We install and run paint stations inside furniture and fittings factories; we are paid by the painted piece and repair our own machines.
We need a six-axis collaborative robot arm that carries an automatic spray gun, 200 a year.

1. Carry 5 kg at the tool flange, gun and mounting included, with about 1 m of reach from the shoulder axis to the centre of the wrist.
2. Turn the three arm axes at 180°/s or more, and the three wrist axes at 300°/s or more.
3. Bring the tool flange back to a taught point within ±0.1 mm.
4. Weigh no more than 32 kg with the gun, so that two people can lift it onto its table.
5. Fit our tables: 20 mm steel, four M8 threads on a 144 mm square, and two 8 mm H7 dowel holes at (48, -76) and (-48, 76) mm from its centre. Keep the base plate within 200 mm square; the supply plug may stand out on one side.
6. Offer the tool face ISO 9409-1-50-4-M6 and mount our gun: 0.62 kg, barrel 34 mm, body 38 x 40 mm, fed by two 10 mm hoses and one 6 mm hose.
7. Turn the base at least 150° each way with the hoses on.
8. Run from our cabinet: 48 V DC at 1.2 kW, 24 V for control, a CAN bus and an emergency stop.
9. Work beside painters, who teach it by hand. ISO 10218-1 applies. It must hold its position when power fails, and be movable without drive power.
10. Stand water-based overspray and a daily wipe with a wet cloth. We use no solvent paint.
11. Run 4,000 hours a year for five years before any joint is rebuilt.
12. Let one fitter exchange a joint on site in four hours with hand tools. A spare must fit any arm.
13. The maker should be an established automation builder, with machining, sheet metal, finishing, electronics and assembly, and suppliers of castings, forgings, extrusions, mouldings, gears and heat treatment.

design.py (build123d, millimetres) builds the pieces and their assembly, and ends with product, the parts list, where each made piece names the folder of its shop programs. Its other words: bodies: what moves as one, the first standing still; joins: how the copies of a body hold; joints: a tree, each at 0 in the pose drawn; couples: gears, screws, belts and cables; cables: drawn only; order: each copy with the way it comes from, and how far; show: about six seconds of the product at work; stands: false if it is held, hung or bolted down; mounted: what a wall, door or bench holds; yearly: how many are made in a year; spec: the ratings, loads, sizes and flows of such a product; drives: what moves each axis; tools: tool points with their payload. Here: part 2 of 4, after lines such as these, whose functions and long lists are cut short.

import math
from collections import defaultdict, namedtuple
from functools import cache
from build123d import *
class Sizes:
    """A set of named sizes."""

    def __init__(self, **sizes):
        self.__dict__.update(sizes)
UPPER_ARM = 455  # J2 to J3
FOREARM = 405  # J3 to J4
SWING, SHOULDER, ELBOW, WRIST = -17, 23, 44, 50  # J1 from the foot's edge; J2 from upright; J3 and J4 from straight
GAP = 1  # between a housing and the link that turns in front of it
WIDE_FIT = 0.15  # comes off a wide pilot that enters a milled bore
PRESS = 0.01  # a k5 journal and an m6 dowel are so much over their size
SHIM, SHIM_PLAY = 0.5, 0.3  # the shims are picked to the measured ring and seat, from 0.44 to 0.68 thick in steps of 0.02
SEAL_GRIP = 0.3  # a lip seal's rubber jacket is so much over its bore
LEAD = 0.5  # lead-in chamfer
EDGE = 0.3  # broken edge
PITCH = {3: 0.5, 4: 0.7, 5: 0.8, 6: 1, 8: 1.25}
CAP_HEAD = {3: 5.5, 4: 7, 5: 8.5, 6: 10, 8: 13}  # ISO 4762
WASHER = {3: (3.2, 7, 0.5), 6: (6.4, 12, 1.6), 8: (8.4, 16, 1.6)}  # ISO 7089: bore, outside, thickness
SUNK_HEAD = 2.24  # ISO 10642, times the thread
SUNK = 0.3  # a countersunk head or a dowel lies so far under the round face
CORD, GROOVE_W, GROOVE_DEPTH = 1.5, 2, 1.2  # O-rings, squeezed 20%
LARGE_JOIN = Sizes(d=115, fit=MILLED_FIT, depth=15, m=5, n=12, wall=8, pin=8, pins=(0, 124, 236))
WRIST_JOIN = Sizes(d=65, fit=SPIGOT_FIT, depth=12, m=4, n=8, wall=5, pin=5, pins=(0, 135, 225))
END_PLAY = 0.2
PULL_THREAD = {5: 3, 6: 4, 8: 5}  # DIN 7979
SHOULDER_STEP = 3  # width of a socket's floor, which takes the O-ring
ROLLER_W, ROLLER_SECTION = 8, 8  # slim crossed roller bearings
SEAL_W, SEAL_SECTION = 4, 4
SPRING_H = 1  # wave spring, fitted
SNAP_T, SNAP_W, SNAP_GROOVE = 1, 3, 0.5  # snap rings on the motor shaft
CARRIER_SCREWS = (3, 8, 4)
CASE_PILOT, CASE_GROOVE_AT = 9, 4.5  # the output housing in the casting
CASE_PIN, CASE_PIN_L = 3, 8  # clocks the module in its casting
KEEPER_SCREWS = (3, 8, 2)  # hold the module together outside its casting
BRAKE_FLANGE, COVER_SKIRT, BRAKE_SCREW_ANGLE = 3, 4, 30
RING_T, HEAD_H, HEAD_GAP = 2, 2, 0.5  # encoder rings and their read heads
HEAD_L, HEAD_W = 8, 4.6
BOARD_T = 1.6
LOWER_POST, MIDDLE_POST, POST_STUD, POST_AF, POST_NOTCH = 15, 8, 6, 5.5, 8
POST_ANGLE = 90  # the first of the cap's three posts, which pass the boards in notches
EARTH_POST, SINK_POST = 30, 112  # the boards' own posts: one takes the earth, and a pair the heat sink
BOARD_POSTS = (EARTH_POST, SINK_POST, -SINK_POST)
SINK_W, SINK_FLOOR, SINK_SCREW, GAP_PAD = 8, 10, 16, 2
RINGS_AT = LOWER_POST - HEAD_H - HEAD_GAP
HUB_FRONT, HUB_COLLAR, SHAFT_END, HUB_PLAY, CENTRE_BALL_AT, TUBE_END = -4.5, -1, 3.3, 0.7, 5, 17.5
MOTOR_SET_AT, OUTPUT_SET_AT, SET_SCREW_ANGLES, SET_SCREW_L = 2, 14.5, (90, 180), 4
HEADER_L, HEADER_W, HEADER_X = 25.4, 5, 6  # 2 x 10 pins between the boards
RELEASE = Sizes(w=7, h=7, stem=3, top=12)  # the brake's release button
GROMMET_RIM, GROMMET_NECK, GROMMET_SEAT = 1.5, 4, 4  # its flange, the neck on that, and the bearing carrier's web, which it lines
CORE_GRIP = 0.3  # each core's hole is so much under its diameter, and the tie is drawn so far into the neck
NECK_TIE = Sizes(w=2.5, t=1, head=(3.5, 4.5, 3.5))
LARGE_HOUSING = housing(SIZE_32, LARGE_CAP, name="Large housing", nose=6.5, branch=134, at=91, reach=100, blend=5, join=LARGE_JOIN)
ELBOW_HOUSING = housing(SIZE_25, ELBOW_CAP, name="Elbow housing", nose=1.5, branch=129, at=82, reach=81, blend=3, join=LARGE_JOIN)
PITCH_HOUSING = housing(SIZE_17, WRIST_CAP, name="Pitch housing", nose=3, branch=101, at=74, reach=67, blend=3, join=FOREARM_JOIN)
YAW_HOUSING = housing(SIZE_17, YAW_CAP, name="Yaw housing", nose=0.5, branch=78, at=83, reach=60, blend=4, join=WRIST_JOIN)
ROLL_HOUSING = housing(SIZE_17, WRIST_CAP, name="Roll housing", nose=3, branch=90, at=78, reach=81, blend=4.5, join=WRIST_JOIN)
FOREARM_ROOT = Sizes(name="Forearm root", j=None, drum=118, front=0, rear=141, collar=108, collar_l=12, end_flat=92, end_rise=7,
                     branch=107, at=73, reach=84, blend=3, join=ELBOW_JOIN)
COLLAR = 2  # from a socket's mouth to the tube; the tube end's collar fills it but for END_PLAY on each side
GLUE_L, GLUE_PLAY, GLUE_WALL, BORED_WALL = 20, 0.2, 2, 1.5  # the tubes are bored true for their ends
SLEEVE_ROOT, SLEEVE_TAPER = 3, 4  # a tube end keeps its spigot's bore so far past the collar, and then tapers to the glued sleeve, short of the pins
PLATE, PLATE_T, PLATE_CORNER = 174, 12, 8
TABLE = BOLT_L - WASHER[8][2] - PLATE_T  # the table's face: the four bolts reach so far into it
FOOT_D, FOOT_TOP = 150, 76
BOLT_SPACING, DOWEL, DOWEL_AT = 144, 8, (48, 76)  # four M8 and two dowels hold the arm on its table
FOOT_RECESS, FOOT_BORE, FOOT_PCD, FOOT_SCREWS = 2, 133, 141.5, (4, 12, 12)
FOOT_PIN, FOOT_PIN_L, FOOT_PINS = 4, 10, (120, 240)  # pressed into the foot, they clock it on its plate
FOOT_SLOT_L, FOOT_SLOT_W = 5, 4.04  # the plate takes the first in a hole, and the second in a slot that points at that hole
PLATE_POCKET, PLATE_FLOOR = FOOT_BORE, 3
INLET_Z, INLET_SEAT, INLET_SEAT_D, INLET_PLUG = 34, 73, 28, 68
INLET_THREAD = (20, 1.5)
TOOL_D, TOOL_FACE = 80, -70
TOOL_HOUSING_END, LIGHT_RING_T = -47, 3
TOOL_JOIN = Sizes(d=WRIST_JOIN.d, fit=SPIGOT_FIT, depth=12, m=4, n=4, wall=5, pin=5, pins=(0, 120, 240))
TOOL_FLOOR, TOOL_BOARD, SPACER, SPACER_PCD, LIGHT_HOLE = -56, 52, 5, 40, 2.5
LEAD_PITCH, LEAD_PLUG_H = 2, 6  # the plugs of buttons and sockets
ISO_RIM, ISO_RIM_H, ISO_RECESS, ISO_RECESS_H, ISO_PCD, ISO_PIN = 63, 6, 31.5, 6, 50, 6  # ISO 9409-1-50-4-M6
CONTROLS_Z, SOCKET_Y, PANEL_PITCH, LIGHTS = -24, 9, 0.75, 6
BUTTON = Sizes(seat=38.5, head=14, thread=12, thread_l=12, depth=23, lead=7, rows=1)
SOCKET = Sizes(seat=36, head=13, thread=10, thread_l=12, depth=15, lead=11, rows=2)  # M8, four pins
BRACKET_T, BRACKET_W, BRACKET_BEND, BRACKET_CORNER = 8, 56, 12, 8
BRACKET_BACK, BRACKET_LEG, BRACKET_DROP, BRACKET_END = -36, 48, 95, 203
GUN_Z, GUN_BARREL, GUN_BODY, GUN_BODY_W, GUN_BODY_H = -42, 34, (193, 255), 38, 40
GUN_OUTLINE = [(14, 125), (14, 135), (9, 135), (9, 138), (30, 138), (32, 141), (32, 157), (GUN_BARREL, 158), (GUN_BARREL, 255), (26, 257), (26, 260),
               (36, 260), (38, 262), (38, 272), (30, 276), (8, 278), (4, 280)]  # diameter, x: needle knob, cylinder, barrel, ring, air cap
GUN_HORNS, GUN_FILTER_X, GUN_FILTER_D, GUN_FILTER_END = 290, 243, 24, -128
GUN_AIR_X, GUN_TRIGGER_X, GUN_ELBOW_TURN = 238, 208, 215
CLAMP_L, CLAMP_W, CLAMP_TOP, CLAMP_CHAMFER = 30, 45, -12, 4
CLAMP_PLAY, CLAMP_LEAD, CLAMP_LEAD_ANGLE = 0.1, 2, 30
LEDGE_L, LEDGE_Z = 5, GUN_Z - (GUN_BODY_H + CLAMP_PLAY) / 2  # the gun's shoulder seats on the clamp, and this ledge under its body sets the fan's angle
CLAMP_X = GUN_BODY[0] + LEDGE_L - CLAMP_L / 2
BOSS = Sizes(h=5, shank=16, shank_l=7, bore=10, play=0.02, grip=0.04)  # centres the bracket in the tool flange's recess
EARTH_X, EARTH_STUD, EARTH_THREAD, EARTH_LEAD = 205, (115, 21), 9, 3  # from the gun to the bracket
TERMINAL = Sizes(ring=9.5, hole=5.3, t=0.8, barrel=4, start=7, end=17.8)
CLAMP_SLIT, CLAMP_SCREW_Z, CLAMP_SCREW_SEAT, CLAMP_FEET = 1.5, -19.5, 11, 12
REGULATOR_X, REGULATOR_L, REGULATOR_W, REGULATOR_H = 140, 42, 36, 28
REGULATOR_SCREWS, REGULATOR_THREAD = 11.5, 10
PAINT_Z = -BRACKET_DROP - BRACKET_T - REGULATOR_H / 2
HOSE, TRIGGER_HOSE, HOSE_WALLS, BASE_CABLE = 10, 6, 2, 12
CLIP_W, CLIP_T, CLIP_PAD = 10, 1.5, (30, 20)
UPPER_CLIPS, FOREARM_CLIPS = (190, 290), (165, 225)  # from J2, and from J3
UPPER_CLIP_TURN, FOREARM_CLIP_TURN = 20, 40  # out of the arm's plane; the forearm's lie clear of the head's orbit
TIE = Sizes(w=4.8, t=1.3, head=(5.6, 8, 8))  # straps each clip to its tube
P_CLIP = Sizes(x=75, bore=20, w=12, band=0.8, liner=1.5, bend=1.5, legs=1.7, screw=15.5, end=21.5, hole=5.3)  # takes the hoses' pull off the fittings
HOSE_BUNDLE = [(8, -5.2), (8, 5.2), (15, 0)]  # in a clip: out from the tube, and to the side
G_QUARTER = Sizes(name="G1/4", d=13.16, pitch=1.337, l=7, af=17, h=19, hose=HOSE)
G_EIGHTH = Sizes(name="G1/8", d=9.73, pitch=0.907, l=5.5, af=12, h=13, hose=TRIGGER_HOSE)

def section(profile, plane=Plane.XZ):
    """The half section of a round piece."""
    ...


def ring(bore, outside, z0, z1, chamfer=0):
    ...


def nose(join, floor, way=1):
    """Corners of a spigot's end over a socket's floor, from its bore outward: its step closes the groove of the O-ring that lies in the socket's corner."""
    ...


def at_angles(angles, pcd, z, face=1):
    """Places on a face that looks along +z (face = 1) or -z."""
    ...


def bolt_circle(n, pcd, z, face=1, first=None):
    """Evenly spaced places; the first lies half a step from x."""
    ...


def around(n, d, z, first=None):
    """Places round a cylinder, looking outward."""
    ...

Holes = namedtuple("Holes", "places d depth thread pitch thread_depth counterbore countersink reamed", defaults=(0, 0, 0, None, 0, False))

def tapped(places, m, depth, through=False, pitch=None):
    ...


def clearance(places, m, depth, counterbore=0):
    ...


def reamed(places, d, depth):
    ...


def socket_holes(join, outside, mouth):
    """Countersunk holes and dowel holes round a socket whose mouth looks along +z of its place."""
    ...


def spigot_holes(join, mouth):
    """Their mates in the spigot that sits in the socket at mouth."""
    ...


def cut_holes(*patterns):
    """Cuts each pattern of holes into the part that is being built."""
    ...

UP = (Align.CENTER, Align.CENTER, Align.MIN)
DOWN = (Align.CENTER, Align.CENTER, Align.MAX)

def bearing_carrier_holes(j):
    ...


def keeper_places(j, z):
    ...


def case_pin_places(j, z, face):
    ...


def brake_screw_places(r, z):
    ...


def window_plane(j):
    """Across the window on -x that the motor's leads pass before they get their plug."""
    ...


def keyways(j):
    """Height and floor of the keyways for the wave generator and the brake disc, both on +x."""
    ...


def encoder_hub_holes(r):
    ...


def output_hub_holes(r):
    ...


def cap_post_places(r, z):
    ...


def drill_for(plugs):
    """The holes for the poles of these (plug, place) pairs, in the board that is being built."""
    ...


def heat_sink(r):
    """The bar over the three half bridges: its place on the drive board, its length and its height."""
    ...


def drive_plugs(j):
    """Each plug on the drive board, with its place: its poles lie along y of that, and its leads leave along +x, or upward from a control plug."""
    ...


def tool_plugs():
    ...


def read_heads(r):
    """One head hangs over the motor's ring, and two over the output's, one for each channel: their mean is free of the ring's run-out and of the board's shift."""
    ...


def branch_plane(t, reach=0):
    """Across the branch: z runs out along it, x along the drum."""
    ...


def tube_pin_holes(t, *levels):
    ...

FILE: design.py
def tube_end_profile(t):
    """z = 0 on the socket's mouth; the tube is glued on from +z."""
    join, land = t.join, t.d - 2 * BORED_WALL - GLUE_PLAY
    bore, light, end = join.d - 2 * join.wall, t.d - 2 * BORED_WALL - 2 * GLUE_WALL, COLLAR + GLUE_L
    return [*nose(join, -join.depth), (join.d - join.fit, END_PLAY), (t.d, END_PLAY, EDGE), (t.d, COLLAR - END_PLAY),
            (land, COLLAR - END_PLAY), (land, end, LEAD), (light, end, EDGE), (light, COLLAR + SLEEVE_ROOT + SLEEVE_TAPER), (bore, COLLAR + SLEEVE_ROOT)]


def tube_end_holes(t):
    return [*spigot_holes(t.join, Location()), tube_pin_holes(t, COLLAR + GLUE_L / 2)]


@cache
def make_tube_end(t):
    with BuildPart() as end:
        revolve(section(tube_end_profile(t)), Axis.Z)
        cut_holes(*tube_end_holes(t))
    return end.part


def foot_profile():
    low, floor, bore = PLATE_T - FOOT_RECESS, FOOT_TOP - LARGE_JOIN.depth, LARGE_JOIN.d - 2 * SHOULDER_STEP
    return [(FOOT_BORE, low, LEAD), (FOOT_D - WIDE_FIT, low, LEAD), (FOOT_D - WIDE_FIT, FOOT_TOP, LEAD), (LARGE_JOIN.d, FOOT_TOP, LEAD), (LARGE_JOIN.d, floor), (bore, floor),
            (bore, floor - 3), (FOOT_BORE, floor - 3)]


def inlet_place():
    return Pos(INLET_SEAT, 0, INLET_Z) * Rot(0, 90, 0)


FOOT_SOCKET = (LARGE_JOIN, FOOT_D, Pos(0, 0, FOOT_TOP))


def foot_holes():
    m, length, n = FOOT_SCREWS
    seat, low = FOOT_D / 2 - INLET_SEAT, PLATE_T - FOOT_RECESS
    inlet = tapped([inlet_place() * Pos(0, 0, seat)], INLET_THREAD[0], 12, through=True, pitch=INLET_THREAD[1])._replace(counterbore=(INLET_SEAT_D, seat))
    return [*socket_holes(*FOOT_SOCKET), tapped(bolt_circle(n, FOOT_PCD, low, -1), m, length - 3), reamed(at_angles(FOOT_PINS, FOOT_PCD, low, -1), FOOT_PIN, FOOT_PIN_L / 2 + 1), inlet]


@cache
def make_foot():
    with BuildPart() as foot:
        revolve(section(foot_profile()), Axis.Z)
        cut_holes(*foot_holes())
    return foot.part


def foot_plate_holes():
    m, _, n = FOOT_SCREWS
    return [clearance(bolt_circle(4, BOLT_SPACING * math.sqrt(2), 0, -1), 8, PLATE_T),
            reamed([Pos(s * DOWEL_AT[0], -s * DOWEL_AT[1]) * Rot(180, 0, 0) for s in (1, -1)], DOWEL, PLATE_T),
            clearance(bolt_circle(n, FOOT_PCD, 0, -1), m, PLATE_T - FOOT_RECESS, counterbore=m + 0.5), reamed(at_angles(FOOT_PINS[:1], FOOT_PCD, 0, -1), FOOT_PIN, PLATE_T)]


def foot_slot_centre():
    return at_angles(FOOT_PINS[1:], FOOT_PCD, 0)[0].position


@cache
def make_foot_plate():
    with BuildPart() as plate:
        with BuildSketch():
            RectangleRounded(PLATE, PLATE, PLATE_CORNER)
        extrude(amount=PLATE_T)
        with Locations((0, 0, PLATE_T)):
            Cylinder(FOOT_D / 2, FOOT_RECESS, align=DOWN, mode=Mode.SUBTRACT)
            Cylinder(PLATE_POCKET / 2, PLATE_T - PLATE_FLOOR, align=DOWN, mode=Mode.SUBTRACT)
        with BuildSketch():
            with Locations(foot_slot_centre()):
                SlotOverall(FOOT_SLOT_L, FOOT_SLOT_W, rotation=90)
        extrude(amount=PLATE_T, mode=Mode.SUBTRACT)
        cut_holes(*foot_plate_holes())
    return plate.part


# ================================================================ tool flange and gun mount
def tool_housing_profile():
    """A socket at each end: for J6's output flange, and for the tool plate."""
    d, bore, upper, lower = WRIST_JOIN.d, WRIST_JOIN.d - 2 * SHOULDER_STEP, -GAP - WRIST_JOIN.depth, TOOL_HOUSING_END + TOOL_JOIN.depth
    return [(d, TOOL_HOUSING_END, LEAD), (TOOL_D, TOOL_HOUSING_END, EDGE), (TOOL_D, -GAP, LEAD), (d, -GAP, LEAD), (d, upper), (bore, upper), (bore, lower), (d, lower)]


def button_places():
    return [Rot(0, 0, a) * Pos(BUTTON.seat, 0, CONTROLS_Z) * Rot(0, 90, 0) for a in (0, -90)]


def tool_socket_places():
    return [Pos(-SOCKET.seat, y, CONTROLS_Z) * Rot(0, -90, 0) for y in (-SOCKET_Y, SOCKET_Y)]


def tool_leads():
    """Where the lead of each button and socket starts, and where it turns down to the tool board."""
    return [((at * Pos(0, 0, -unit.depth)).position, (at * Pos(0, 0, -unit.depth - unit.lead)).position)
            for places, unit in ((button_places(), BUTTON), (tool_socket_places(), SOCKET)) for at in places]


FLANGE_SOCKET, PLATE_SOCKET = (WRIST_JOIN, TOOL_D, Pos(0, 0, -GAP)), (TOOL_JOIN, TOOL_D, Pos(0, 0, TOOL_HOUSING_END) * Rot(180, 0, 0))


def tool_housing_holes():
    holes = socket_holes(*FLANGE_SOCKET) + socket_holes(*PLATE_SOCKET)
    for places, unit in ((button_places(), BUTTON), (tool_socket_places(), SOCKET)):
        sunk = TOOL_D / 2 - unit.seat
        holes.append(tapped([at * Pos(0, 0, sunk) for at in places], unit.thread, 15, through=True, pitch=PANEL_PITCH)._replace(counterbore=(unit.head + 1, sunk)))
    return holes


@cache
def make_tool_housing():
    with BuildPart() as case:
        revolve(section(tool_housing_profile()), Axis.Z)
        cut_holes(*tool_housing_holes())
    return case.part


def light_ring_profile():
    return ring(TOOL_JOIN.d, TOOL_D, TOOL_HOUSING_END - LIGHT_RING_T, TOOL_HOUSING_END - END_PLAY, EDGE)


@cache
def make_light_ring():
    with BuildPart() as lens:
        revolve(section(light_ring_profile()), Axis.Z)
    return lens.part


def tool_plate_profile():
    top, seat, rim, pocket = TOOL_HOUSING_END + TOOL_JOIN.depth, TOOL_HOUSING_END - LIGHT_RING_T, TOOL_FACE + ISO_RIM_H, TOOL_JOIN.d - 2 * TOOL_JOIN.wall
    return [(0, TOOL_FACE + ISO_RECESS_H), (ISO_RECESS, TOOL_FACE + ISO_RECESS_H), (ISO_RECESS, TOOL_FACE, LEAD), (ISO_RIM, TOOL_FACE, LEAD), (ISO_RIM, rim),
            (TOOL_D, rim, 1), (TOOL_D, seat, EDGE), (TOOL_JOIN.d - TOOL_JOIN.fit, seat), *nose(TOOL_JOIN, top, -1), (pocket, TOOL_FLOOR), (0, TOOL_FLOOR)]


def tool_plate_holes():
    return [tapped(bolt_circle(4, ISO_PCD, TOOL_FACE, -1), 6, 9), reamed(bolt_circle(1, ISO_PCD, TOOL_FACE, -1), ISO_PIN, 7),
            tapped(bolt_circle(3, SPACER_PCD, TOOL_FLOOR, first=POST_ANGLE), 3, 7), *spigot_holes(TOOL_JOIN, PLATE_SOCKET[2]),
            Holes(around(LIGHTS, TOOL_JOIN.d, TOOL_HOUSING_END - LIGHT_RING_T / 2, first=0), LIGHT_HOLE, TOOL_JOIN.wall + 1)]


@cache
def make_tool_plate():
    with BuildPart() as plate:
        revolve(section(tool_plate_profile()), Axis.Z)
        cut_holes(*tool_plate_holes())
    return plate.part


@cache
def make_tool_board():
    with BuildPart() as board:
        with BuildSketch():
            Circle(TOOL_BOARD / 2)
            with PolarLocations(SPACER_PCD / 2, 3, POST_ANGLE):
                Circle(1.6, mode=Mode.SUBTRACT)
        extrude(amount=BOARD_T)
        drill_for(tool_plugs())
    return board.part


def p_clip_place():
    """Under the bracket, with the paint hose in line with the regulator: z runs along the hoses, x toward the bracket."""
    return Plane((P_CLIP.x, HOSE_BUNDLE[0][1], -BRACKET_DROP - BRACKET_T - P_CLIP.bore / 2 - P_CLIP.liner - P_CLIP.band), x_dir=(0, 0, 1), z_dir=(1, 0, 0)).location


def earth_places():
    """The earth lead's ring terminals on gun and bracket; the lead leaves each along +x."""
    return [Plane((EARTH_X, GUN_BODY_W / 2, GUN_Z), x_dir=(0, 0, -1), z_dir=(0, 1, 0)).location, Pos(*EARTH_STUD, -BRACKET_DROP)]


def gun_bracket_holes():
    under = lambda x, y: Pos(x, y, -BRACKET_DROP - BRACKET_T) * Rot(180, 0, 0)
    return [clearance(bolt_circle(4, ISO_PCD, -BRACKET_T, -1), 6, BRACKET_T), clearance([under(CLAMP_X, y) for y in (-CLAMP_FEET, CLAMP_FEET)], 5, BRACKET_T),
            clearance([Pos(REGULATOR_X, y, -BRACKET_DROP) for y in (-REGULATOR_SCREWS, REGULATOR_SCREWS)], 5, BRACKET_T),
            tapped([under(P_CLIP.x, HOSE_BUNDLE[0][1] + P_CLIP.screw), under(*EARTH_STUD)], 5, BRACKET_T, through=True),
            reamed(bolt_circle(1, ISO_PCD, 0), ISO_PIN, BRACKET_T), reamed([Location()], BOSS.shank, BRACKET_T)]


@cache
def make_gun_bracket():
    t, leg, drop = BRACKET_T, BRACKET_LEG, BRACKET_DROP
    with BuildPart() as bracket:
        with BuildSketch(Plane.XZ) as side:
            Polygon((BRACKET_BACK, 0), (BRACKET_BACK, -t), (leg, -t), (leg, -drop - t), (BRACKET_END, -drop - t), (BRACKET_END, -drop), (leg + t, -drop), (leg + t, 0), align=None)
            for radius, bends in ((BRACKET_BEND, ((leg, -t), (leg + t, -drop))), (BRACKET_BEND + t, ((leg + t, 0), (leg, -drop - t)))):
                fillet([side.vertices().sort_by_distance((*p, 0))[0] for p in bends], radius)
        extrude(amount=BRACKET_W / 2, both=True)
        ends = bracket.edges().filter_by(Axis.Z).group_by(Axis.X)
        fillet(ends[0] + ends[-1], BRACKET_CORNER)
        cut_holes(*gun_bracket_holes())
    return bracket.part


def centring_boss_profile():
    """z = 0 on the bracket; the head fits the recess of ISO 9409-1-50-4-M6."""
    head, shank = ISO_RECESS - BOSS.play, BOSS.shank + BOSS.grip
    return [(BOSS.bore, -BOSS.shank_l, EDGE), (shank, -BOSS.shank_l, LEAD), (shank, 0), (head, 0), (head, BOSS.h, 1), (BOSS.bore, BOSS.h, EDGE)]


@cache
def make_centring_boss():
    with BuildPart() as boss:
        revolve(section(centring_boss_profile()), Axis.Z)
    return boss.part


def gun_clamp_holes():
    side = Pos(CLAMP_X - LEDGE_L / 2, -CLAMP_W / 2, CLAMP_SCREW_Z) * Rot(90, 0, 0)
    return [tapped([Pos(CLAMP_X, y, -BRACKET_DROP) * Rot(180, 0, 0) for y in (-CLAMP_FEET, CLAMP_FEET)], 5, 10),
            tapped([side], 5, CLAMP_W, through=True), clearance([side], 5, CLAMP_W / 2 - 1, counterbore=CLAMP_W / 2 - CLAMP_SCREW_SEAT)]


@cache
def make_gun_clamp():
    bore, seat = (GUN_BARREL + CLAMP_PLAY) / 2, GUN_BODY[0]
    with BuildPart() as clamp:
        with BuildSketch(Plane.YZ.offset(CLAMP_X)) as face:
            with Locations((0, CLAMP_TOP)):
                Rectangle(CLAMP_W, BRACKET_DROP + CLAMP_TOP, align=(Align.CENTER, Align.MAX))
                chamfer(face.vertices().group_by(Axis.Y)[-1], CLAMP_CHAMFER)
                Rectangle(CLAMP_SLIT, CLAMP_TOP - GUN_Z, align=(Align.CENTER, Align.MAX), mode=Mode.SUBTRACT)
            with Locations((0, GUN_Z)):
                Circle(bore, mode=Mode.SUBTRACT)
        extrude(amount=CLAMP_L / 2, both=True)
        with Locations((seat, 0, LEDGE_Z)):
            Box(LEDGE_L, CLAMP_W, BRACKET_DROP, align=(Align.MIN, Align.CENTER, Align.MIN), mode=Mode.SUBTRACT)
        with Locations(Pos(seat, 0, GUN_Z) * Rot(0, 90, 0)):
            Cone(bore, bore + CLAMP_LEAD * math.tan(math.radians(CLAMP_LEAD_ANGLE)), CLAMP_LEAD, align=DOWN, mode=Mode.SUBTRACT)
        cut_holes(*gun_clamp_holes())
    return clamp.part


# ================================================================ bought parts of the joints
def turned(profile):
    with BuildPart() as part:
        revolve(section(profile), Axis.Z)
    return part.part


@cache
def make_circular_spline(j):
    m, _, n = j.spline_screws
    with BuildPart() as spline:
        revolve(section(ring(j.teeth_d + 0.2, j.spline_od, j.z_spline, j.z_spline + j.spline_w, EDGE)), Axis.Z)
        cut_holes(clearance(bolt_circle(n, j.spline_pcd, j.z_spline + j.spline_w), m, j.spline_w))
    return spline.part


@cache
def make_flexspline(j):
    """Hat-shaped: a thin cup, a diaphragm, and the flange that is held."""
    m, _, n = j.hat_screws
    front, teeth, seat, inside = j.z_spline + 0.5, j.z_spline + j.spline_w, j.z_hat - j.hat_t, j.teeth_d - 1.8
    with BuildPart() as hat:
        revolve(section([(inside, front), (j.teeth_d, front), (j.teeth_d, teeth), (inside + 1, teeth + 1), (inside + 1, seat + 0.5), (j.hat_bore, seat + 0.5),
                         (j.hat_bore + 1, seat), (j.hat_od, seat, EDGE), (j.hat_od, j.z_hat), (j.hat_bore, j.z_hat, EDGE), (j.hat_bore, seat + 1), (inside, seat + 1, 0.4)]), Axis.Z)
        cut_holes(clearance(bolt_circle(n, j.hat_pcd, j.z_hat), m, j.hat_t))
    return hat.part


def cut_keyway(r, seat, z0, z1):
    with Locations((seat / 2 - r.key_depth, 0, z0)):
        Box(r.key + 0.15, r.key, z1 - z0, align=(Align.MIN, Align.CENTER, Align.MIN), mode=Mode.SUBTRACT)


@cache
def make_wave_generator(j):
    """An oval plug in a thin ball bearing, drawn round and as one"""
    r = j.set
    front, back, hub, outside = j.z_spline + 0.5, j.z_spline + j.spline_w, r.wave_seat + 7, j.teeth_d - 2
    balls = (0.88 * outside, 0.8 * outside)
    with BuildPart() as plug:
        revolve(section([(r.wave_seat, j.z_hub - 0.5), (hub, j.z_hub - 0.5), (hub, front), (outside, front, EDGE), (outside, back, EDGE), (balls[0], back),
                         (balls[0], back - 1), (balls[1], back - 1), (balls[1], back), (hub, back), (hub, back + 1.5), (r.wave_seat, back + 1.5, EDGE)]), Axis.Z)
        cut_keyway(r, r.wave_seat, j.z_hub - 1, back + 2)
    return plug.part


@cache
def make_roller_ring(j, outer):
    """One ring of the crossed roller bearing; the rollers are drawn with the outer one."""
    z0, z1, pitch = j.z_roller, j.z_hub, j.roller_bore + ROLLER_SECTION
    mid = (z0 + z1) / 2
    if outer:
        return turned([(pitch + 1, z0), (j.roller_od, z0, EDGE), (j.roller_od, z1, EDGE), (pitch + 1, z1), (pitch + 1, mid + 2.4), (pitch - 3.8, mid), (pitch + 1, mid - 2.4)])
    return turned([(j.roller_bore, z0, EDGE), (pitch - 1, z0), (pitch - 1, mid - 1.5), (pitch - 4, mid), (pitch - 1, mid + 1.5), (pitch - 1, z1), (j.roller_bore, z1, EDGE)])


@cache
def make_ball_ring(bore, od, width, outer):
    """One ring of a sealed ball bearing; balls and seals are drawn with the outer one."""
    inner, land, dip = bore + 0.32 * (od - bore), od - 0.32 * (od - bore), 0.12 * (od - bore)
    race = lambda d: [(d, 0.28 * width), (d - dip, 0.44 * width), (d - dip, 0.56 * width), (d, 0.72 * width)]
    if outer:
        return turned([(inner + 0.1, 0.3), (land, 0.3), (land, 0), (od, 0, EDGE), (od, width, EDGE), (land, width), (land, width - 0.3), (inner + 0.1, width - 0.3),
                       *race(inner + 0.1)[::-1]])
    return turned([(bore, 0, EDGE), (inner, 0), *race(inner), (inner, width), (bore, width, EDGE)])


@cache
def make_lip_seal(shaft):
    od = shaft + 2 * SEAL_SECTION + SEAL_GRIP
    return turned([(shaft + 1, 0), (od, 0, EDGE), (od, SEAL_W, EDGE), (od - 2.4, SEAL_W), (od - 2.4, 1.2), (shaft + 2.6, 1.2), (shaft + 2, 3.4), (shaft + 0.6, 3.4), (shaft - 0.2, 2.6)])


@cache
def make_o_ring(bore):
    """The ring that seals in a bore of that diameter."""
    with BuildPart() as o_ring:
        Torus((bore + CORD) / 2 - GROOVE_DEPTH, CORD / 2)
    return o_ring.part


@cache
def make_wave_spring(r):
    """The room that its waves take when fitted"""
    return turned(ring(r.ball_od - 3.6, r.ball_od - 0.3, 0, SPRING_H))


@cache
def make_snap_ring(r):
    bore = r.journal - 2 * SNAP_GROOVE
    with BuildPart() as snap_ring:
        revolve(section(ring(bore, bore + 2 * SNAP_W, 0, SNAP_T)), Axis.Z, 345)
    return snap_ring.part


@cache
def make_stator_stack(j):
    with BuildPart() as stack:
        revolve(section(ring(j.stator_bore, j.motor_od, j.z_stack, j.z_stack + j.stack, EDGE)), Axis.Z)
        with Locations((0, 0, j.z_stack)):
            with PolarLocations(j.stator_bore / 2, 18):  # mouths of the slots
                Box(2.4, 1.2, j.stack, align=UP, mode=Mode.SUBTRACT)
    return stack.part


@cache
def make_windings(j):
    inside, outside = j.stator_bore + 2.6, j.motor_od - 4
    with BuildPart() as windings:
        for root, end in ((j.z_stack, j.z_stack - j.winding), (j.z_stack + j.stack, j.z_stack + j.stack + j.winding)):
            revolve(section([(inside, root), (outside, root), (outside, end, 1), (inside, end, 1)]), Axis.Z)
    return windings.part


@cache
def make_rotor(j):
    outside = j.stator_bore - 1.2
    with BuildPart() as rotor:
        revolve(section(ring(j.rotor_bore, outside, j.z_stack - 2, j.z_stack + j.stack + 2, EDGE)), Axis.Z)
        with Locations((0, 0, j.z_stack - 2)):
            with PolarLocations(outside / 2, 20):  # between the magnets
                Box(4, 0.6, j.stack + 4, align=UP, mode=Mode.SUBTRACT)
    return rotor.part


def brake_disc_d(r):
    return r.brake_pcd - 6.5


@cache
def make_brake_body(j):
    """Flange, three spacers, armature and coil: the springs clamp the disc between armature and flange. z = 0 on the motor housing."""
    r = j.set
    armature = BRAKE_FLANGE + 2.7
    with BuildPart() as brake:
        revolve(section(ring(r.brake_bore, r.brake_od, 0, BRAKE_FLANGE, EDGE)), Axis.Z)
        revolve(section([(r.brake_bore, armature), (r.brake_od, armature), (r.brake_od, armature + 1.6), (r.brake_od - 1, armature + 1.8), (r.brake_od, armature + 2),
                         (r.brake_od, j.brake_l, EDGE), (r.brake_bore, j.brake_l)]), Axis.Z)
        with Locations(*brake_screw_places(r, BRAKE_FLANGE)):
            Cylinder(2.6, armature - BRAKE_FLANGE, align=UP)
        cut_holes(clearance(brake_screw_places(r, j.brake_l), 3, j.brake_l))
    return brake.part


@cache
def make_brake_disc(r):
    """Lined on both faces, and drawn released; it slides on its key."""
    front, hub, back = BRAKE_FLANGE + 0.1, r.brake_seat + 6, BRAKE_FLANGE + r.key_l + 1
    with BuildPart() as disc:
        revolve(section([(r.brake_seat, front), (brake_disc_d(r), front), (brake_disc_d(r), front + 2.5), (hub, front + 2.5), (hub, back), (r.brake_seat, back)]), Axis.Z)
        cut_keyway(r, r.brake_seat, 0, back)
    return disc.part


@cache
def make_key(r):
    with BuildPart() as key:
        with BuildSketch(Plane.YZ):
            SlotOverall(r.key_l, r.key, rotation=90)
        extrude(amount=r.key)
    return key.part


@cache
def make_motor_ring(r):
    return turned(ring(*r.motor_ring, -RING_T, 0, EDGE))


@cache
def make_output_ring(r):
    return turned(ring(*r.output_ring, -RING_T, 0, EDGE))


@cache
def make_gap_pad(r):
    """As it is squeezed; the lower one also gives way to the MOSFETs"""
    with BuildPart() as pad:
        Box(SINK_W, heat_sink(r).pad, GAP_PAD, align=UP)
    return pad.part


@cache
def make_release_button():
    with BuildPart() as button:
        Box(RELEASE.w, RELEASE.w, RELEASE.h, align=UP)
        Cylinder(RELEASE.stem / 2, RELEASE.top, align=UP)
    return button.part


@cache
def make_read_head():
    with BuildPart() as head:
        Box(HEAD_L, HEAD_W, HEAD_H, align=DOWN)
    return head.part


@cache
def make_header():
    with BuildPart() as header:
        Box(HEADER_L, HEADER_W, MIDDLE_POST, align=UP)
    return header.part


@cache
def make_plug(p):
    """A header with its plug in; a bevelled edge keys it. The leads leave at x = 0."""
    with BuildPart() as plug:
        with Locations((-p.l, 0, 0)):
            Box(0.6 * p.l, p.w, p.h, align=(Align.MIN, Align.CENTER, Align.MIN))
        chamfer(plug.edges().filter_by(Axis.X).group_by(Axis.Z)[-1].sort_by(Axis.Y)[-1], p.h / 4)
        with Locations((0, 0, p.h / 2)):
            Box(0.5 * p.l, p.w - 1, p.h - 1, align=(Align.MAX, Align.CENTER, Align.CENTER))
            if p.latch:
                Box(0.7 * p.l, p.w / 3, p.h / 2 + 1, align=(Align.MAX, Align.CENTER, Align.MIN))
    return plug.part


@cache
def make_upright_plug(p):
    """The same, standing; the leads leave at its top."""
    with BuildPart() as plug:
        Box(p.h, p.w, 0.6 * p.l, align=UP)
        chamfer(plug.edges().filter_by(Axis.Z).group_by(Axis.X)[-1].sort_by(Axis.Y)[-1], p.h / 4)
        with Locations((0, 0, p.l)):
            Box(p.h - 1, p.w - 1, 0.5 * p.l, align=DOWN)
            if p.latch:
                Box(p.h / 2 + 0.5, p.w / 3, 0.7 * p.l, align=(Align.MIN, Align.CENTER, Align.MAX))
    return plug.part


@cache
def make_grommet(j, in_board):
    """Slit, with a hole for each core; a tie round its neck draws it shut on them, and its oblong barrel can't turn in its seat.
    z = 0 under its flange. One buttons into the drive board, the other is pressed into the bearing carrier."""
    length, width = j.set.grommet
    barrel = [(0, -BOARD_T, 0), (2 * GROMMET_RIM, -BOARD_T - GROMMET_RIM, -BOARD_T)] if in_board else [(SEAL_GRIP, -GROMMET_SEAT, 0)]
    with BuildPart() as grommet:
        for grow, low, high in [(2 * GROMMET_RIM, 0, GROMMET_RIM), *barrel]:
            with BuildSketch(Plane.XY.offset(low)):
                SlotOverall(length + grow, width + grow, rotation=90)
            extrude(amount=high - low)
        Cylinder(j.harness.neck / 2, GROMMET_RIM + GROMMET_NECK, align=UP)
        with BuildSketch():
            Polygon(*[(x, y) for _, _, x, y in j.harness.cores[::-1]], align=None)
            for d, _, x, y in j.harness.cores:
                with Locations((x, y)):
                    Circle((d - CORE_GRIP) / 2)
        extrude(amount=GROMMET_RIM + GROMMET_NECK, both=True, mode=Mode.SUBTRACT)
    return grommet.part


@cache
def make_harness_tie(h):
    r = (h.neck - CORE_GRIP) / 2
    with BuildPart() as tie:
        Cylinder(r + NECK_TIE.t, NECK_TIE.w)
        with PolarLocations(r + CORE_GRIP, 1, 90):
            Box(*NECK_TIE.head, align=(Align.MIN, Align.CENTER, Align.CENTER))
        Cylinder(r, NECK_TIE.w, mode=Mode.SUBTRACT)
    return tie.part


@cache
def make_lead_bush(j):
    """Slit, and bent to the motor housing's wall."""
    r = j.set
    with BuildPart() as bush:
        for grow, inside, outside in ((SEAL_GRIP, j.motor_od + 0.5, j.sleeve), (2, j.sleeve, j.sleeve + 2)):
            with BuildPart():
                with BuildSketch(window_plane(j)):
                    SlotOverall(r.window[0] + grow, r.window[1] + grow)
                    SlotOverall(4 * j.drive.lead_pitch + LEAD, j.drive.lead_pitch + LEAD, mode=Mode.SUBTRACT)
                extrude(amount=j.sleeve)
                revolve(section(ring(inside, outside, j.z_motor, j.z_cover)), Axis.Z, mode=Mode.INTERSECT)
    return bush.part


@cache
def make_lead_plug(unit):
    """Two poles a row; the lead leaves at the top."""
    with BuildPart() as plug:
        Box(2 * LEAD_PITCH, unit.rows * LEAD_PITCH, LEAD_PLUG_H, align=UP)
        with Locations((LEAD_PITCH, 0, LEAD_PITCH)):  # keyway
            Box(1, 0.8, LEAD_PLUG_H, align=UP, mode=Mode.SUBTRACT)
    return plug.part


@cache
def make_board_spacer():
    return turned(ring(3.2, 6, 0, SPACER))


@cache
def make_post(length):
    relief = 1.5 * PITCH[3]
    with BuildPart() as post:
        Cylinder(0.59 * POST_AF, length, align=UP)
        chamfer(post.edges().filter_by(GeomType.CIRCLE), 0.08 * POST_AF)
        with BuildSketch():
            RegularPolygon(POST_AF / 2, 6, major_radius=False, rotation=30)
        extrude(amount=length, mode=Mode.INTERSECT)
        with Locations((0, 0, length)):
            Cylinder(1.5, POST_STUD, align=DOWN, mode=Mode.SUBTRACT)
        Cylinder(1.5 - 0.65 * PITCH[3], relief, align=DOWN)
        with Locations((0, 0, -relief)):
            Cylinder(1.5, POST_STUD - relief, align=DOWN)
        chamfer(post.edges().group_by(Axis.Z)[0], 0.6 * PITCH[3])
    return post.part


# ================================================================ screws, connectors and the gun
@cache
def make_screw(standard, m, length):
    shank = [(0, -length), (m, -length, 0.12 * m)]
    head = {"ISO4762": [(m, 0), (CAP_HEAD[m], 0), (CAP_HEAD[m], m, 0.1 * m), (0, m)],
            "ISO10642": [(m, (1 - SUNK_HEAD) * m / 2), (SUNK_HEAD * m, 0), (0, 0)],
            "ISO7045": [(m, 0), (5.6, 0), (5.6, 1.1), (4.6, 1.9), (3.2, 2.4), (0, 2.4)]}[standard]
    with BuildPart() as screw:
        revolve(section(shank + head), Axis.Z)
        with BuildSketch(Plane.XY.offset(head[-1][1])):
            if standard == "ISO7045":
                Rectangle(3, 0.7)
                Rectangle(0.7, 3)
            else:
                RegularPolygon((0.4 if standard == "ISO4762" else 0.31) * m, 6, major_radius=False)
        extrude(amount=-0.45 * m, mode=Mode.SUBTRACT)
    return screw.part


@cache
def make_washer(m):
    bore, outside, t = WASHER[m]
    return turned(ring(bore, outside, 0, t))


@cache
def make_set_screw():
    with BuildPart() as screw:
        revolve(section([(0, -SET_SCREW_L), (3, -SET_SCREW_L, LEAD), (3, 0, EDGE), (0, 0)]), Axis.Z)
        with BuildSketch():
            RegularPolygon(0.75, 6, major_radius=False)
        extrude(amount=-2, mode=Mode.SUBTRACT)
    return screw.part


@cache
def make_dowel(d, length):
    return turned([(0, 0), (d + PRESS, 0, LEAD), (d + PRESS, length, LEAD), (0, length)])


@cache
def make_pull_dowel(d, length):
    """z = 0 on its outer end, which is tapped for a puller."""
    m = PULL_THREAD[d]
    return turned([(0, -length), (d + PRESS, -length, LEAD), (d + PRESS, 0, EDGE), (m, 0), (m, -d), (0, -d)])


@cache
def make_base_connector():
    """An M23 panel socket with the supply cable's plug screwed on."""
    with BuildPart() as connector:
        revolve(section([(0, -14), (15, -14), (15, -10), (INLET_THREAD[0], -10), (INLET_THREAD[0], 0), (26, 0), (26, 4), (23, 4), (23, 10), (27, 10, 1), (27, 30, 1),
                         (24, 30), (24, 54), (20, 57), (20, INLET_PLUG, 2), (0, INLET_PLUG)]), Axis.Z)
    return connector.part


@cache
def make_button():
    b = BUTTON
    with BuildPart() as button:
        revolve(section([(0, 5 - b.depth), (10, 5 - b.depth), (10, -b.thread_l), (b.thread, -b.thread_l), (b.thread, 0), (b.head, 0), (b.head, 1.5, LEAD),
                         (9.4, 1.5), (9.4, 0.5), (9, 0.5), (9, 1.8, EDGE), (0, 1.8)]), Axis.Z)
        with Locations((0, -1, -b.depth), (0, 1, -b.depth)):  # solder tabs
            Box(2.2, 0.5, 5, align=UP)
    return button.part


@cache
def make_tool_socket():
    s = SOCKET
    with BuildPart() as socket:
        revolve(section([(0, -s.depth), (5, -s.depth), (5, -s.thread_l), (s.thread, -s.thread_l), (s.thread, 0), (s.head, 0), (s.head, 3, LEAD),
                         (8, 3), (8, -4), (5.4, -4), (5.4, 2.5), (0, 2.5)]), Axis.Z)
        with Locations(*bolt_circle(4, 3.5, 2.5)):
            Cylinder(0.5, 6, align=DOWN, mode=Mode.SUBTRACT)
    return socket.part

def gun_ports():
    """Paint, atomising air and trigger air: place, thread and hose."""
    side = [Pos(x, -GUN_BODY_W / 2, GUN_Z) * Rot(90, 0, 0) for x in (GUN_AIR_X, GUN_TRIGGER_X)]
    return [(Pos(GUN_FILTER_X - GUN_FILTER_D / 2, 0, PAINT_Z) * Rot(0, -90, 0), G_QUARTER), *((at * Rot(0, 0, GUN_ELBOW_TURN), g) for at, g in zip(side, (G_QUARTER, G_EIGHTH)))]


def regulator_ports():
    return [(Pos(REGULATOR_X + s * REGULATOR_L / 2, 0, PAINT_Z) * Rot(0, s * 90, 0), G_QUARTER) for s in (-1, 1)]


def regulator_threads():
    return [Pos(REGULATOR_X, y, -BRACKET_DROP - BRACKET_T) for y in (-REGULATOR_SCREWS, REGULATOR_SCREWS)]


def cut_ports(ports):
    for at, g in ports:
        with Locations(at):
            Cylinder(g.d / 2, g.l + 1, align=DOWN, mode=Mode.SUBTRACT)


@cache
def make_spray_gun():
    along = Plane((0, 0, GUN_Z), x_dir=(0, 0, 1), z_dir=(0, 1, 0))
    with BuildPart() as gun:
        revolve(section([(0, GUN_OUTLINE[0][1]), *GUN_OUTLINE, (0, GUN_OUTLINE[-1][1])], along), Axis((0, 0, GUN_Z), (1, 0, 0)))
        with BuildSketch(Plane.YZ.offset(GUN_BODY[0])):
            with Locations((0, GUN_Z)):
                RectangleRounded(GUN_BODY_W, GUN_BODY_H, 7)
        extrude(amount=GUN_BODY[1] - GUN_BODY[0])
        with BuildSketch(Plane.XZ):  # the air cap's two horns
            for s in (-1, 1):
                Polygon(*[(GUN_HORNS - x, GUN_Z + s * z) for x, z in ((18, 7), (4, 9), (0, 13), (18, 15))][::s], align=None)
        extrude(amount=4, both=True)
        with Locations((GUN_FILTER_X, 0, GUN_Z)):  # paint inlet with its filter
            Cylinder(7, 36, align=DOWN)
            with Locations((0, 0, -32)):
                Cylinder(GUN_FILTER_D / 2 - 1, 36, align=DOWN)
        with Locations((GUN_FILTER_X, 0, GUN_FILTER_END)):
            Box(GUN_FILTER_D, GUN_FILTER_D, 2 * (PAINT_Z - GUN_FILTER_END), align=UP)
        with Locations((GUN_TRIGGER_X, 0, GUN_Z)):  # pattern knob
            Cylinder(6, 28, align=UP)
        with Locations(earth_places()[0]):
            Cylinder(2.5, EARTH_THREAD, align=DOWN, mode=Mode.SUBTRACT)
        cut_ports(gun_ports())
    return gun.part


@cache
def make_regulator():
    with BuildPart() as regulator:
        with BuildSketch(Plane.XY.offset(-BRACKET_DROP - BRACKET_T)):
            with Locations((REGULATOR_X, 0)):
                RectangleRounded(REGULATOR_L, REGULATOR_W, 6)
        extrude(amount=-REGULATOR_H)
        with Locations(*regulator_threads()):
            Cylinder(2.5, REGULATOR_THREAD, align=DOWN, mode=Mode.SUBTRACT)
        cut_ports(regulator_ports())
    return regulator.part


@cache
def make_fitting(g, elbow):
    """A push-in fitting; an elbow swivels, and its hose leaves along +x."""
    passage = (g.hose - HOSE_WALLS) / 2
    with BuildPart() as fitting:
        Cylinder(g.d / 2, g.l, align=DOWN)
        with BuildSketch():
            RegularPolygon(g.af / 2, 6, major_radius=False)
        extrude(amount=5)
        Cylinder(g.hose / 2 + 2.5, g.h, align=UP)
        if elbow:
            with Locations(Pos(0, 0, g.h) * Rot(0, 90, 0)):
                Sphere(g.hose / 2 + 2.9)
                Cylinder(g.hose / 2 + 2.5, g.h, align=UP)
                Cylinder(passage, g.h, align=UP, mode=Mode.SUBTRACT)
                Sphere(passage + 0.3, mode=Mode.SUBTRACT)
        with Locations((0, 0, g.h)):
            Cylinder(passage, g.h + g.l, align=DOWN, mode=Mode.SUBTRACT)
    return fitting.part


@cache
def make_hose_clip(t):
    """A saddle clip on the +x side of a tube; its pad takes the tube's curve, a tie passes over the pad, and the hoses slide in the loop."""
    r, loop = t.d / 2, HOSE + 1
    with BuildPart() as clip:
        with BuildSketch():
            with Locations((r + HOSE_BUNDLE[0][0], 0)):
                Circle(loop + CLIP_T)
                Circle(loop, mode=Mode.SUBTRACT)
        extrude(amount=CLIP_W / 2, both=True)
        Cylinder(r + CLIP_T + TIE.t + 0.2, TIE.w + 0.2, mode=Mode.SUBTRACT)
        with BuildSketch():
            Circle(r + CLIP_T)
            Rectangle(2 * r, CLIP_PAD[0], align=(Align.MIN, Align.CENTER), mode=Mode.INTERSECT)
        extrude(amount=CLIP_PAD[1] / 2, both=True)
        Cylinder(r, CLIP_PAD[1], mode=Mode.SUBTRACT)
    return clip.part


@cache
def make_clip_tie(t):
    """Round the tube and the clip's pad, drawn as a circle"""
    r = (t.d + CLIP_T) / 2
    with BuildPart() as tie:
        with Locations((CLIP_T / 2, 0)):
            Cylinder(r + TIE.t, TIE.w)
            with PolarLocations(r, 1, -30):
                Box(*TIE.head, align=(Align.MIN, Align.CENTER, Align.CENTER))
            Cylinder(r, TIE.head[2], mode=Mode.SUBTRACT)
    return tie.part


@cache
def make_p_clip_liner():
    c = P_CLIP
    return turned(ring(c.bore, c.bore + 2 * c.liner, -c.w / 2, c.w / 2, EDGE))


@cache
def make_p_clip_band():
    """About the hoses' axis; its two legs lie on a face on +x, and point along -y."""
    c = P_CLIP
    outside, upper = c.bore / 2 + c.liner + c.band, c.legs - c.band / 2
    loop, bend = outside - c.band / 2, c.bend + c.band / 2
    fall = math.degrees(math.asin((outside - upper - bend) / (loop + bend)))
    knee, face = (loop + bend) * math.cos(math.radians(fall)), Plane((outside, 0, 0), x_dir=(0, -1, 0), z_dir=(0, 0, -1))
    with BuildPart() as clip:
        with BuildLine(face) as path:
            Line((c.end, c.band / 2), (0, c.band / 2))
            CenterArc((0, outside), loop, -90, -270 - fall)
            CenterArc((knee, upper + bend), bend, 180 - fall, 90 + fall)
            Line((knee, upper), (c.end, upper))
        with BuildSketch(Plane((loop, -c.end, 0), x_dir=(0, 0, 1), z_dir=(0, 1, 0))):
            Rectangle(c.w, c.band)
        sweep(path=path.line)
        with Locations(Pos(outside, -c.screw) * Rot(0, 90, 0)):
            Cylinder(c.hole / 2, c.legs, align=DOWN, mode=Mode.SUBTRACT)
    return clip.part


@cache
def make_ring_terminal():
    s = TERMINAL
    with BuildPart() as terminal:
        with BuildSketch():
            Circle(s.ring / 2)
            Rectangle(s.start + 1, s.barrel - 1, align=(Align.MIN, Align.CENTER))
            Circle(s.hole / 2, mode=Mode.SUBTRACT)
        extrude(amount=s.t)
        with Locations(Pos(s.start, 0, s.barrel / 2) * Rot(0, 90, 0)):
            Cylinder(s.barrel / 2 - 0.1, s.end - s.start, align=UP)
    return terminal.part


# ================================================================ axes in the pose as drawn
def way(degrees):
    """A direction in the arm's plane, leaning from upright toward -x."""
    return Vector(-math.sin(math.radians(degrees)), 0, math.cos(math.radians(degrees)))


def frame(origin, x, z):
    return Plane(origin, x_dir=x, z_dir=z).location


def point(at, x=0, y=0, z=0):
    return (at * Pos(x, y, z)).position


def heading(at, x=0, y=0, z=0):
    return point(at, x, y, z) - at.position


Y, Z = Vector(0, 1, 0), Vector(0, 0, 1)
UPPER_WAY, FOREARM_WAY, WRIST_WAY, TOOL_WAY = way(SHOULDER), way(SHOULDER + ELBOW), way(SHOULDER + ELBOW + WRIST), way(SHOULDER + ELBOW + WRIST + 90)
FOOT_AT = Pos(0, 0, TABLE) * Rot(0, 0, -SWING)
SHOULDER_POINT = Z * (TABLE + FOOT_TOP + GAP + LARGE_HOUSING.at) + Y * (LARGE_HOUSING.reach + GAP + LARGE_HOUSING.at)
ELBOW_POINT = SHOULDER_POINT + UPPER_WAY * UPPER_ARM
ROOT_POINT = ELBOW_POINT - Y * (ELBOW_HOUSING.at + GAP + FOREARM_ROOT.reach)
PITCH_POINT = ROOT_POINT + FOREARM_WAY * FOREARM
YAW_POINT = PITCH_POINT + Y * (PITCH_HOUSING.at + GAP + YAW_HOUSING.reach)
ROLL_POINT = YAW_POINT + WRIST_WAY * (YAW_HOUSING.at + GAP + ROLL_HOUSING.reach)


def joint(name, t, centre, rear, branch, clock, case, output, turns, lay=0):
    """A module in housing t, whose branch leaves its axis at centre. clock: the way of the output's first dowel. case and output: the links that they belong to.
    lay: how the bearing carrier is turned on the output flange, to take the twist out of the harness."""
    origin = centre - rear * t.at
    out = frame(origin, clock, rear)
    return Sizes(name=name, t=t, j=t.j, r=t.j.set, at=frame(origin, branch, rear), out=out, anchor=out * Rot(0, 0, lay), rear=rear,
                 case=case, output=output, rotor=f"{name} rotor", range=turns)


JOINTS = J1, J2, J3, J4, J5, J6 = [
    joint("J1", LARGE_HOUSING, Z * SHOULDER_POINT.Z, Z, Y, heading(FOOT_AT, x=1), "shoulder", "base", (-360 - SWING, 360 - SWING), lay=90),
    joint("J2", LARGE_HOUSING, SHOULDER_POINT, Y, UPPER_WAY, Z, "upper arm", "shoulder", (-360 - SHOULDER, 360 - SHOULDER)),
    joint("J3", ELBOW_HOUSING, ELBOW_POINT, Y, -UPPER_WAY, -FOREARM_WAY, "upper arm", "forearm", (-165 - ELBOW, 165 - ELBOW)),
    joint("J4", PITCH_HOUSING, PITCH_POINT, -Y, -FOREARM_WAY, -WRIST_WAY, "forearm", "wrist", (-360 - WRIST, 360 - WRIST)),
    joint("J5", YAW_HOUSING, YAW_POINT, -WRIST_WAY, -Y, -TOOL_WAY, "wrist", "head", (-360, 360)),
    joint("J6", ROLL_HOUSING, ROLL_POINT, -TOOL_WAY, -WRIST_WAY, WRIST_WAY, "head", "tool", (-360, 360), lay=180)]
ROOT_AT = frame(ROOT_POINT + FOREARM_WAY * FOREARM_ROOT.at, Y, -FOREARM_WAY)
GUN_AT = J6.out * Pos(0, 0, TOOL_FACE)


def clip_places(start, along, side, turn, distances):
    """Along a tube; each clip's x points to that side of it, turned toward +y."""
    return [frame(start + along * far, side * math.cos(math.radians(turn)) + Y * math.sin(math.radians(turn)), along) for far in distances]


UPPER_CLIPS_AT = clip_places(SHOULDER_POINT, UPPER_WAY, way(SHOULDER - 90), UPPER_CLIP_TURN, UPPER_CLIPS)
FOREARM_CLIPS_AT = clip_places(ROOT_POINT, FOREARM_WAY, way(SHOULDER + ELBOW + 90), FOREARM_CLIP_TURN, FOREARM_CLIPS)


def branch_mouth(k):
    return k.at * branch_plane(k.t, k.t.reach).location


# ================================================================ places, joins and order of assembly
places, bodies, joins, order, screws, pull_dowels = defaultdict(list), defaultdict(list, base=[]), [], [], {}, set()
CLEAR = 220  # a move that takes a piece clear of a module


def place(piece, body, *spots):
    """Notes copies of a piece on a body, and gives their names."""
    names = [f"{piece}-{len(places[piece]) + k + 1}" for k in range(len(spots))]
    places[piece] += spots
    bodies[body] += names
    return names


def place_screws(standard, m, length, body, spots, bright=False):
    """Black screws, and bright ones in the bare metal of foot and tool."""
    kind = {"ISO4762": "screw", "ISO10642": "countersunk screw", "ISO7045": "pan screw"}[standard]
    piece = ("bright " * bright + kind).capitalize() + f" M{m}x{length}"
    screws[piece] = (standard, m, length)
    return place(piece, body, *spots)


def place_washers(m, body, spots):
    """Washers on the faces at spots, and the places of the screws on them."""
    return place(f"Washer M{m}", body, *spots), [at * Pos(0, 0, WASHER[m][2]) for at in spots]


def put(copies, way=None, travel=CLEAR):
    return {"put": copies, "from": tuple(way), "travel": travel} if way else {"put": copies}


def group(name, steps, way, travel=CLEAR):
    return [{"group": name, "steps": steps}, put([f"@{name}"], way, travel)]


def join(how, first, *others):
    joins.extend([first[0], other, how] for copies in others for other in copies)


def place_dowels(d, length, body, spots):
    """Dowels that stand half in each of two pieces, on the faces at spots."""
    return place(f"Dowel {d}x{length}", body, *[at * Pos(0, 0, -length / 2) for at in spots])


def radially(names, spots, length):
    """Steps for copies that each come along their own axis."""
    return [put([name], heading(spot, z=1), length + 15) for name, spot in zip(names, spots)]


def fasten(body, at, socket, copy, screw_l, dowel_l):
    """Steps for the dowels and then the screws round a socket of that copy."""
    size = socket[0]
    screw_spots, dowel_spots = ([at * spot * Pos(0, 0, -SUNK) for spot in holes.places] for holes in socket_holes(*socket))
    pull_dowels.add((size.pin, dowel_l))
    dowels = place(f"Link dowel {size.pin}x{dowel_l}", body, *dowel_spots)
    join("press", copy, dowels)
    return radially(dowels, dowel_spots, dowel_l) + radially(place_screws("ISO10642", size.m, screw_l, body, screw_spots, body in ("base", "tool")), screw_spots, screw_l)


def seal_socket(join, body, mouth):
    """The step that lays an O-ring in a socket's corner, so that it needn't pass the screws' holes on the spigot."""
    return put(place(f"Link O-ring {join.d}", body, mouth * Pos(0, 0, GROOVE_W / 2 - join.depth)), heading(mouth, z=1), 25)


def ball_bearing(name, inner_body, outer_body, at):
    return place(f"{name} inner ring", inner_body, at), place(f"{name} outer ring", outer_body, at)


def build_output(k):
    """Output flange, crossed roller bearing, circular spline and output housing, with both clamp plates screwed on."""
    j, n, rear = k.j, k.j.size, k.rear
    flange, clamp, spline = (place(f"{piece} {n}", k.output, k.out) for piece in ("Output flange", "Inner clamp plate", "Circular spline"))
    rollers = place(f"Crossed roller inner ring {n}", k.output, k.out) + place(f"Crossed roller outer ring {n}", k.case, k.at)
    inner_shim, outer_shim = (place(f"{side} shim {n}", body, k.at * Pos(0, 0, j.z_roller - SHIM)) for side, body in (("Inner", k.output), ("Outer", k.case)))
    bolts = place_screws("ISO4762", *j.spline_screws[:2], k.output, [k.out * at for at in bolt_circle(j.spline_screws[2], j.spline_pcd, j.z_spline + j.spline_w)])
    case, outer_clamp, seal = (place(f"{piece} {n}", k.case, k.at) for piece in ("Output housing", "Outer clamp plate", "Output seal"))
    keepers = place_screws("ISO4762", *KEEPER_SCREWS[:2], k.case, [k.at * at for at in keeper_places(j, KEEPER_SCREWS[0])])
    pin = place_dowels(CASE_PIN, CASE_PIN_L, k.case, [k.at * at for at in case_pin_places(j, j.z_case, 1)])
    o_ring = place(f"Housing O-ring {n}", k.case, k.at * Pos(0, 0, j.z_case + CASE_GROOVE_AT + GROOVE_W / 2))
    join("press", outer_clamp, seal)
    join("press", case, pin)
    k.spline = spline
    return [put(flange), *(put(copies, rear) for copies in (inner_shim, rollers, clamp, spline, bolts, case, pin)),
            *(put(copies, -rear, 50) for copies in (outer_shim, outer_clamp, keepers, seal)), put(o_ring, rear)]


def build_motor(k):
    """The motor in its housing, with the flexspline on it. That is still round and free to give as it goes into the circular spline."""
    j, r, n, rear = k.j, k.r, k.j.size, k.rear
    case, bush, stack, windings, plate, hat = (place(f"{piece} {n}", k.case, k.at)
                                               for piece in ("Motor housing", "Lead bush", "Stator stack", "Stator windings", "Flexspline plate", "Flexspline"))
    shaft, rotor = (place(f"{piece} {n}", k.rotor, k.at) for piece in ("Motor shaft", "Rotor"))
    inner, outer = ball_bearing(f"{r.name} shaft bearing", k.rotor, k.case, k.at * Pos(0, 0, j.z_rear_ball))
    snap = place(f"{r.name} snap ring", k.rotor, k.at * Pos(0, 0, j.z_snap_rings[1]))
    seal = place(f"{r.name} input seal", k.case, k.at * Pos(0, 0, j.z_hat) * Rot(180, 0, 0))
    keys = place(f"{r.name} key", k.rotor, *[k.at * Pos(floor, 0, z) for z, floor in keyways(j)])
    join("glue", case, stack)
    join("glue", shaft, rotor)
    join("press", shaft, inner)
    join("press", case, bush)
    join("press", plate, seal)
    k.shaft, k.hat, k.motor = shaft, hat, stack + rotor
    side = heading(k.at, x=1)
    return [put(case), put(stack + windings, -rear), put(bush, -side, 10), put(inner + outer, rear), *group(f"{k.name} rotor", [put(shaft), put(rotor, rear)], -rear),
            put(snap, rear), put(plate, -rear), put(seal, -rear), put(keys, side, 80), put(hat, -rear)]


def build_brake(k):
    """The brake's screws shut the rear bearing in, so that the shaft stands firm for the wave generator."""
    j, r, seat = k.j, k.r, k.at * Pos(0, 0, k.j.z_brake)
    brake = place(f"Brake body {j.size}", k.case, seat) + place(f"Brake disc {j.size}", k.rotor, seat)
    cover = place(f"{r.name} brake cover", k.case, k.at * Pos(0, 0, j.z_cover))
    bolts = place_screws("ISO4762", 3, j.brake_screw, k.case, [k.at * at for at in brake_screw_places(r, j.z_deck)])
    return [put(copies, k.rear) for copies in (brake, cover, bolts)]


def build_front(k):
    """Both splines are meshed and bolted before the wave generator enters, from the toothed end, while the output is turned slowly.
    The flexspline's rim is clocked through the flange for a centred mesh; then the bearing carrier shuts the bore."""
    j, r, n, rear = k.j, k.r, k.j.size, k.rear
    k.wave, snap = place(f"Wave generator {n}", k.rotor, k.at), place(f"{r.name} snap ring", k.rotor, k.at * Pos(0, 0, j.z_snap_rings[0]))
    inner, outer = ball_bearing(f"{r.name} shaft bearing", k.rotor, k.output, k.at * Pos(0, 0, j.z_front_ball))
    carrier, tube = (place(f"{piece} {n}", k.output, k.anchor) for piece in ("Bearing carrier", "Centre shaft"))
    spring = place(f"{r.name} wave spring", k.output, k.at * Pos(0, 0, j.z_front_ball - SPRING_H))
    bolts = place_screws("ISO4762", *CARRIER_SCREWS[:2], k.output, [k.anchor * at for at in bearing_carrier_holes(j)[0].places])
    join("press", k.shaft, inner)
    join("glue", carrier, tube)
    k.carrier = carrier
    return [*(put(copies, -rear, 50) for copies in (k.wave, snap, inner + outer)),
            *group(f"{k.name} bearing carrier", [put(carrier), put(tube, rear), put(spring, rear)], -rear), put(bolts, -rear, 50)]


def build_encoders(k):
    """Each ring is glued to its hub, and set screws hold the hubs: they come off for work on brake, motor or reducer."""
    r, rear, deck = k.r, k.rear, k.at * Pos(0, 0, k.j.z_deck)
    inner, outer = ball_bearing(f"{r.name} centre bearing", k.output, k.rotor, deck * Pos(0, 0, CENTRE_BALL_AT))
    steps = []
    for piece, use, body, (holes,), bearing in (("encoder hub", "motor", k.rotor, encoder_hub_holes(r), outer), ("output hub", "output", k.output, output_hub_holes(r), [])):
        hub, magnet = place(f"{r.name} {piece}", body, deck), place(f"{r.name} {use} encoder ring", body, deck * Pos(0, 0, RINGS_AT))
        spots = [deck * at for at in holes.places]
        join("glue", hub, magnet, bearing)
        steps += group(f"{k.name} {piece}", [put(hub), put(magnet, rear, 20), *([put(inner + outer, rear, 20)] if bearing else [])], rear)
        steps += radially(place("Set screw", body, *spots), spots, SET_SCREW_L)
    return steps


def build_rear(k):
    """Encoders, boards and heat sink."""
    j, r, rear = k.j, k.r, k.rear
    level = lambda z: k.at * Pos(0, 0, z)
    posts = lambda length, z: place(f"Post M3x{length}", k.case, *[k.at * at for at in at_angles(BOARD_POSTS, r.post_pcd, z)])
    control, drive = place(f"{r.name} control board", k.case, level(j.z_control)), place(f"{j.drive.name} drive board", k.case, level(j.z_drive))
    heads = place("Encoder read head", k.case, *[level(j.z_control) * Pos(x, y) for x, y in read_heads(r)])
    header = place("Board header", k.case, level(j.z_control + BOARD_T) * Pos(HEADER_X, r.header_y))
    button = place("Release button", k.case, level(j.z_plugs) * Pos(r.release_at))
    plugs = [place(plug.name, k.case, level(j.z_plugs) * at)[0] for plug, at in drive_plugs(j).values()]
    s = heat_sink(r)
    bar = level(j.z_plugs) * Pos(s.x, 0)
    sink, pads = place(f"{r.name} heat sink", k.case, bar), place(f"{r.name} gap pad", k.case, bar, bar * Pos(0, 0, s.height))
    sink_screws = place_screws("ISO4762", 3, SINK_SCREW, k.case, [bar * Pos(0, y, SINK_FLOOR) for y in (s.y, -s.y)])
    earth_screw = place_screws("ISO7045", 3, 6, k.case, [k.at * at for at in at_angles([EARTH_POST], r.post_pcd, j.z_plugs)])
    cap_posts = place(f"Post M3x{r.cap_post}", k.case, *[k.at * at for at in cap_post_places(r, j.z_deck)])
    join("solder", control, heads, header)  # the header's other half is soldered to the drive board, and plugs on
    join("solder", drive, plugs, button)
    join("glue", sink, pads)  # by their adhesive face
    return [put(posts(LOWER_POST, j.z_deck), rear), *build_encoders(k),
            *group(f"{k.name} control board", [put(control), put(heads, -rear, 20), put(header, rear, 20)], rear), put(posts(MIDDLE_POST, j.z_control + BOARD_T), rear),
            *group(f"{k.name} drive board", [put(drive), put(plugs + button, rear, 20)], rear), put(earth_screw, rear),
            *group(f"{k.name} heat sink", [put(sink), put(pads[:1], -rear, 10), put(pads[1:], rear, 10)], rear), put(sink_screws, rear), put(cap_posts, rear)]


def anchor_harness(k):
    """The harness is the module's own: it is threaded on the bench, and tied into a grommet at each end of the centre shaft.
    Only the length between the two twists, and no plug feels the joint turn."""
    j = k.j
    seats = (k.case, k.at * Pos(0, 0, j.z_plugs)), (k.output, k.anchor * Pos(0, 0, j.z_web) * Rot(180, 0, 0))
    in_board, in_carrier = (place(f"{piece} {j.size}", *seat) for piece, seat in zip(("Grommet", "Output grommet"), seats))
    ties = [place(f"{j.harness.name} harness tie", body, at * Pos(0, 0, GROMMET_RIM + GROMMET_NECK / 2)) for body, at in seats]
    join("press", k.carrier, in_carrier)
    join("tie", in_board, ties[0])
    join("tie", in_carrier, ties[1])
    return [put(in_board, k.rear, 20), put(in_carrier, -k.rear, 20), {"put": ties[0] + ties[1], "in_place": "tied"}]


def build_joint(k):
    """A whole joint without its cap, ready to go on the arm."""
    j, t, rear = k.j, k.t, k.rear
    steps = build_output(k) + group(f"{k.name} motor", build_motor(k), rear)
    bolts = place_screws("ISO4762", *j.hat_screws[:2], k.case, [k.at * at for at in bolt_circle(j.hat_screws[2], j.hat_pcd, j.z_motor + j.motor_flange)])
    steps += [put(bolts, rear), *build_brake(k), *build_front(k), *build_rear(k), *anchor_harness(k)]
    k.casting = place(t.name, k.case, k.at)
    m, length, count = j.case_screws
    bolts = place_screws("ISO4762", m, length, k.case, [k.at * at for at in bolt_circle(count, j.case_pcd, m, -1)])
    return steps + [put(k.casting, rear), put(bolts, -rear, 50), seal_socket(t.join, k.case, branch_mouth(k))]
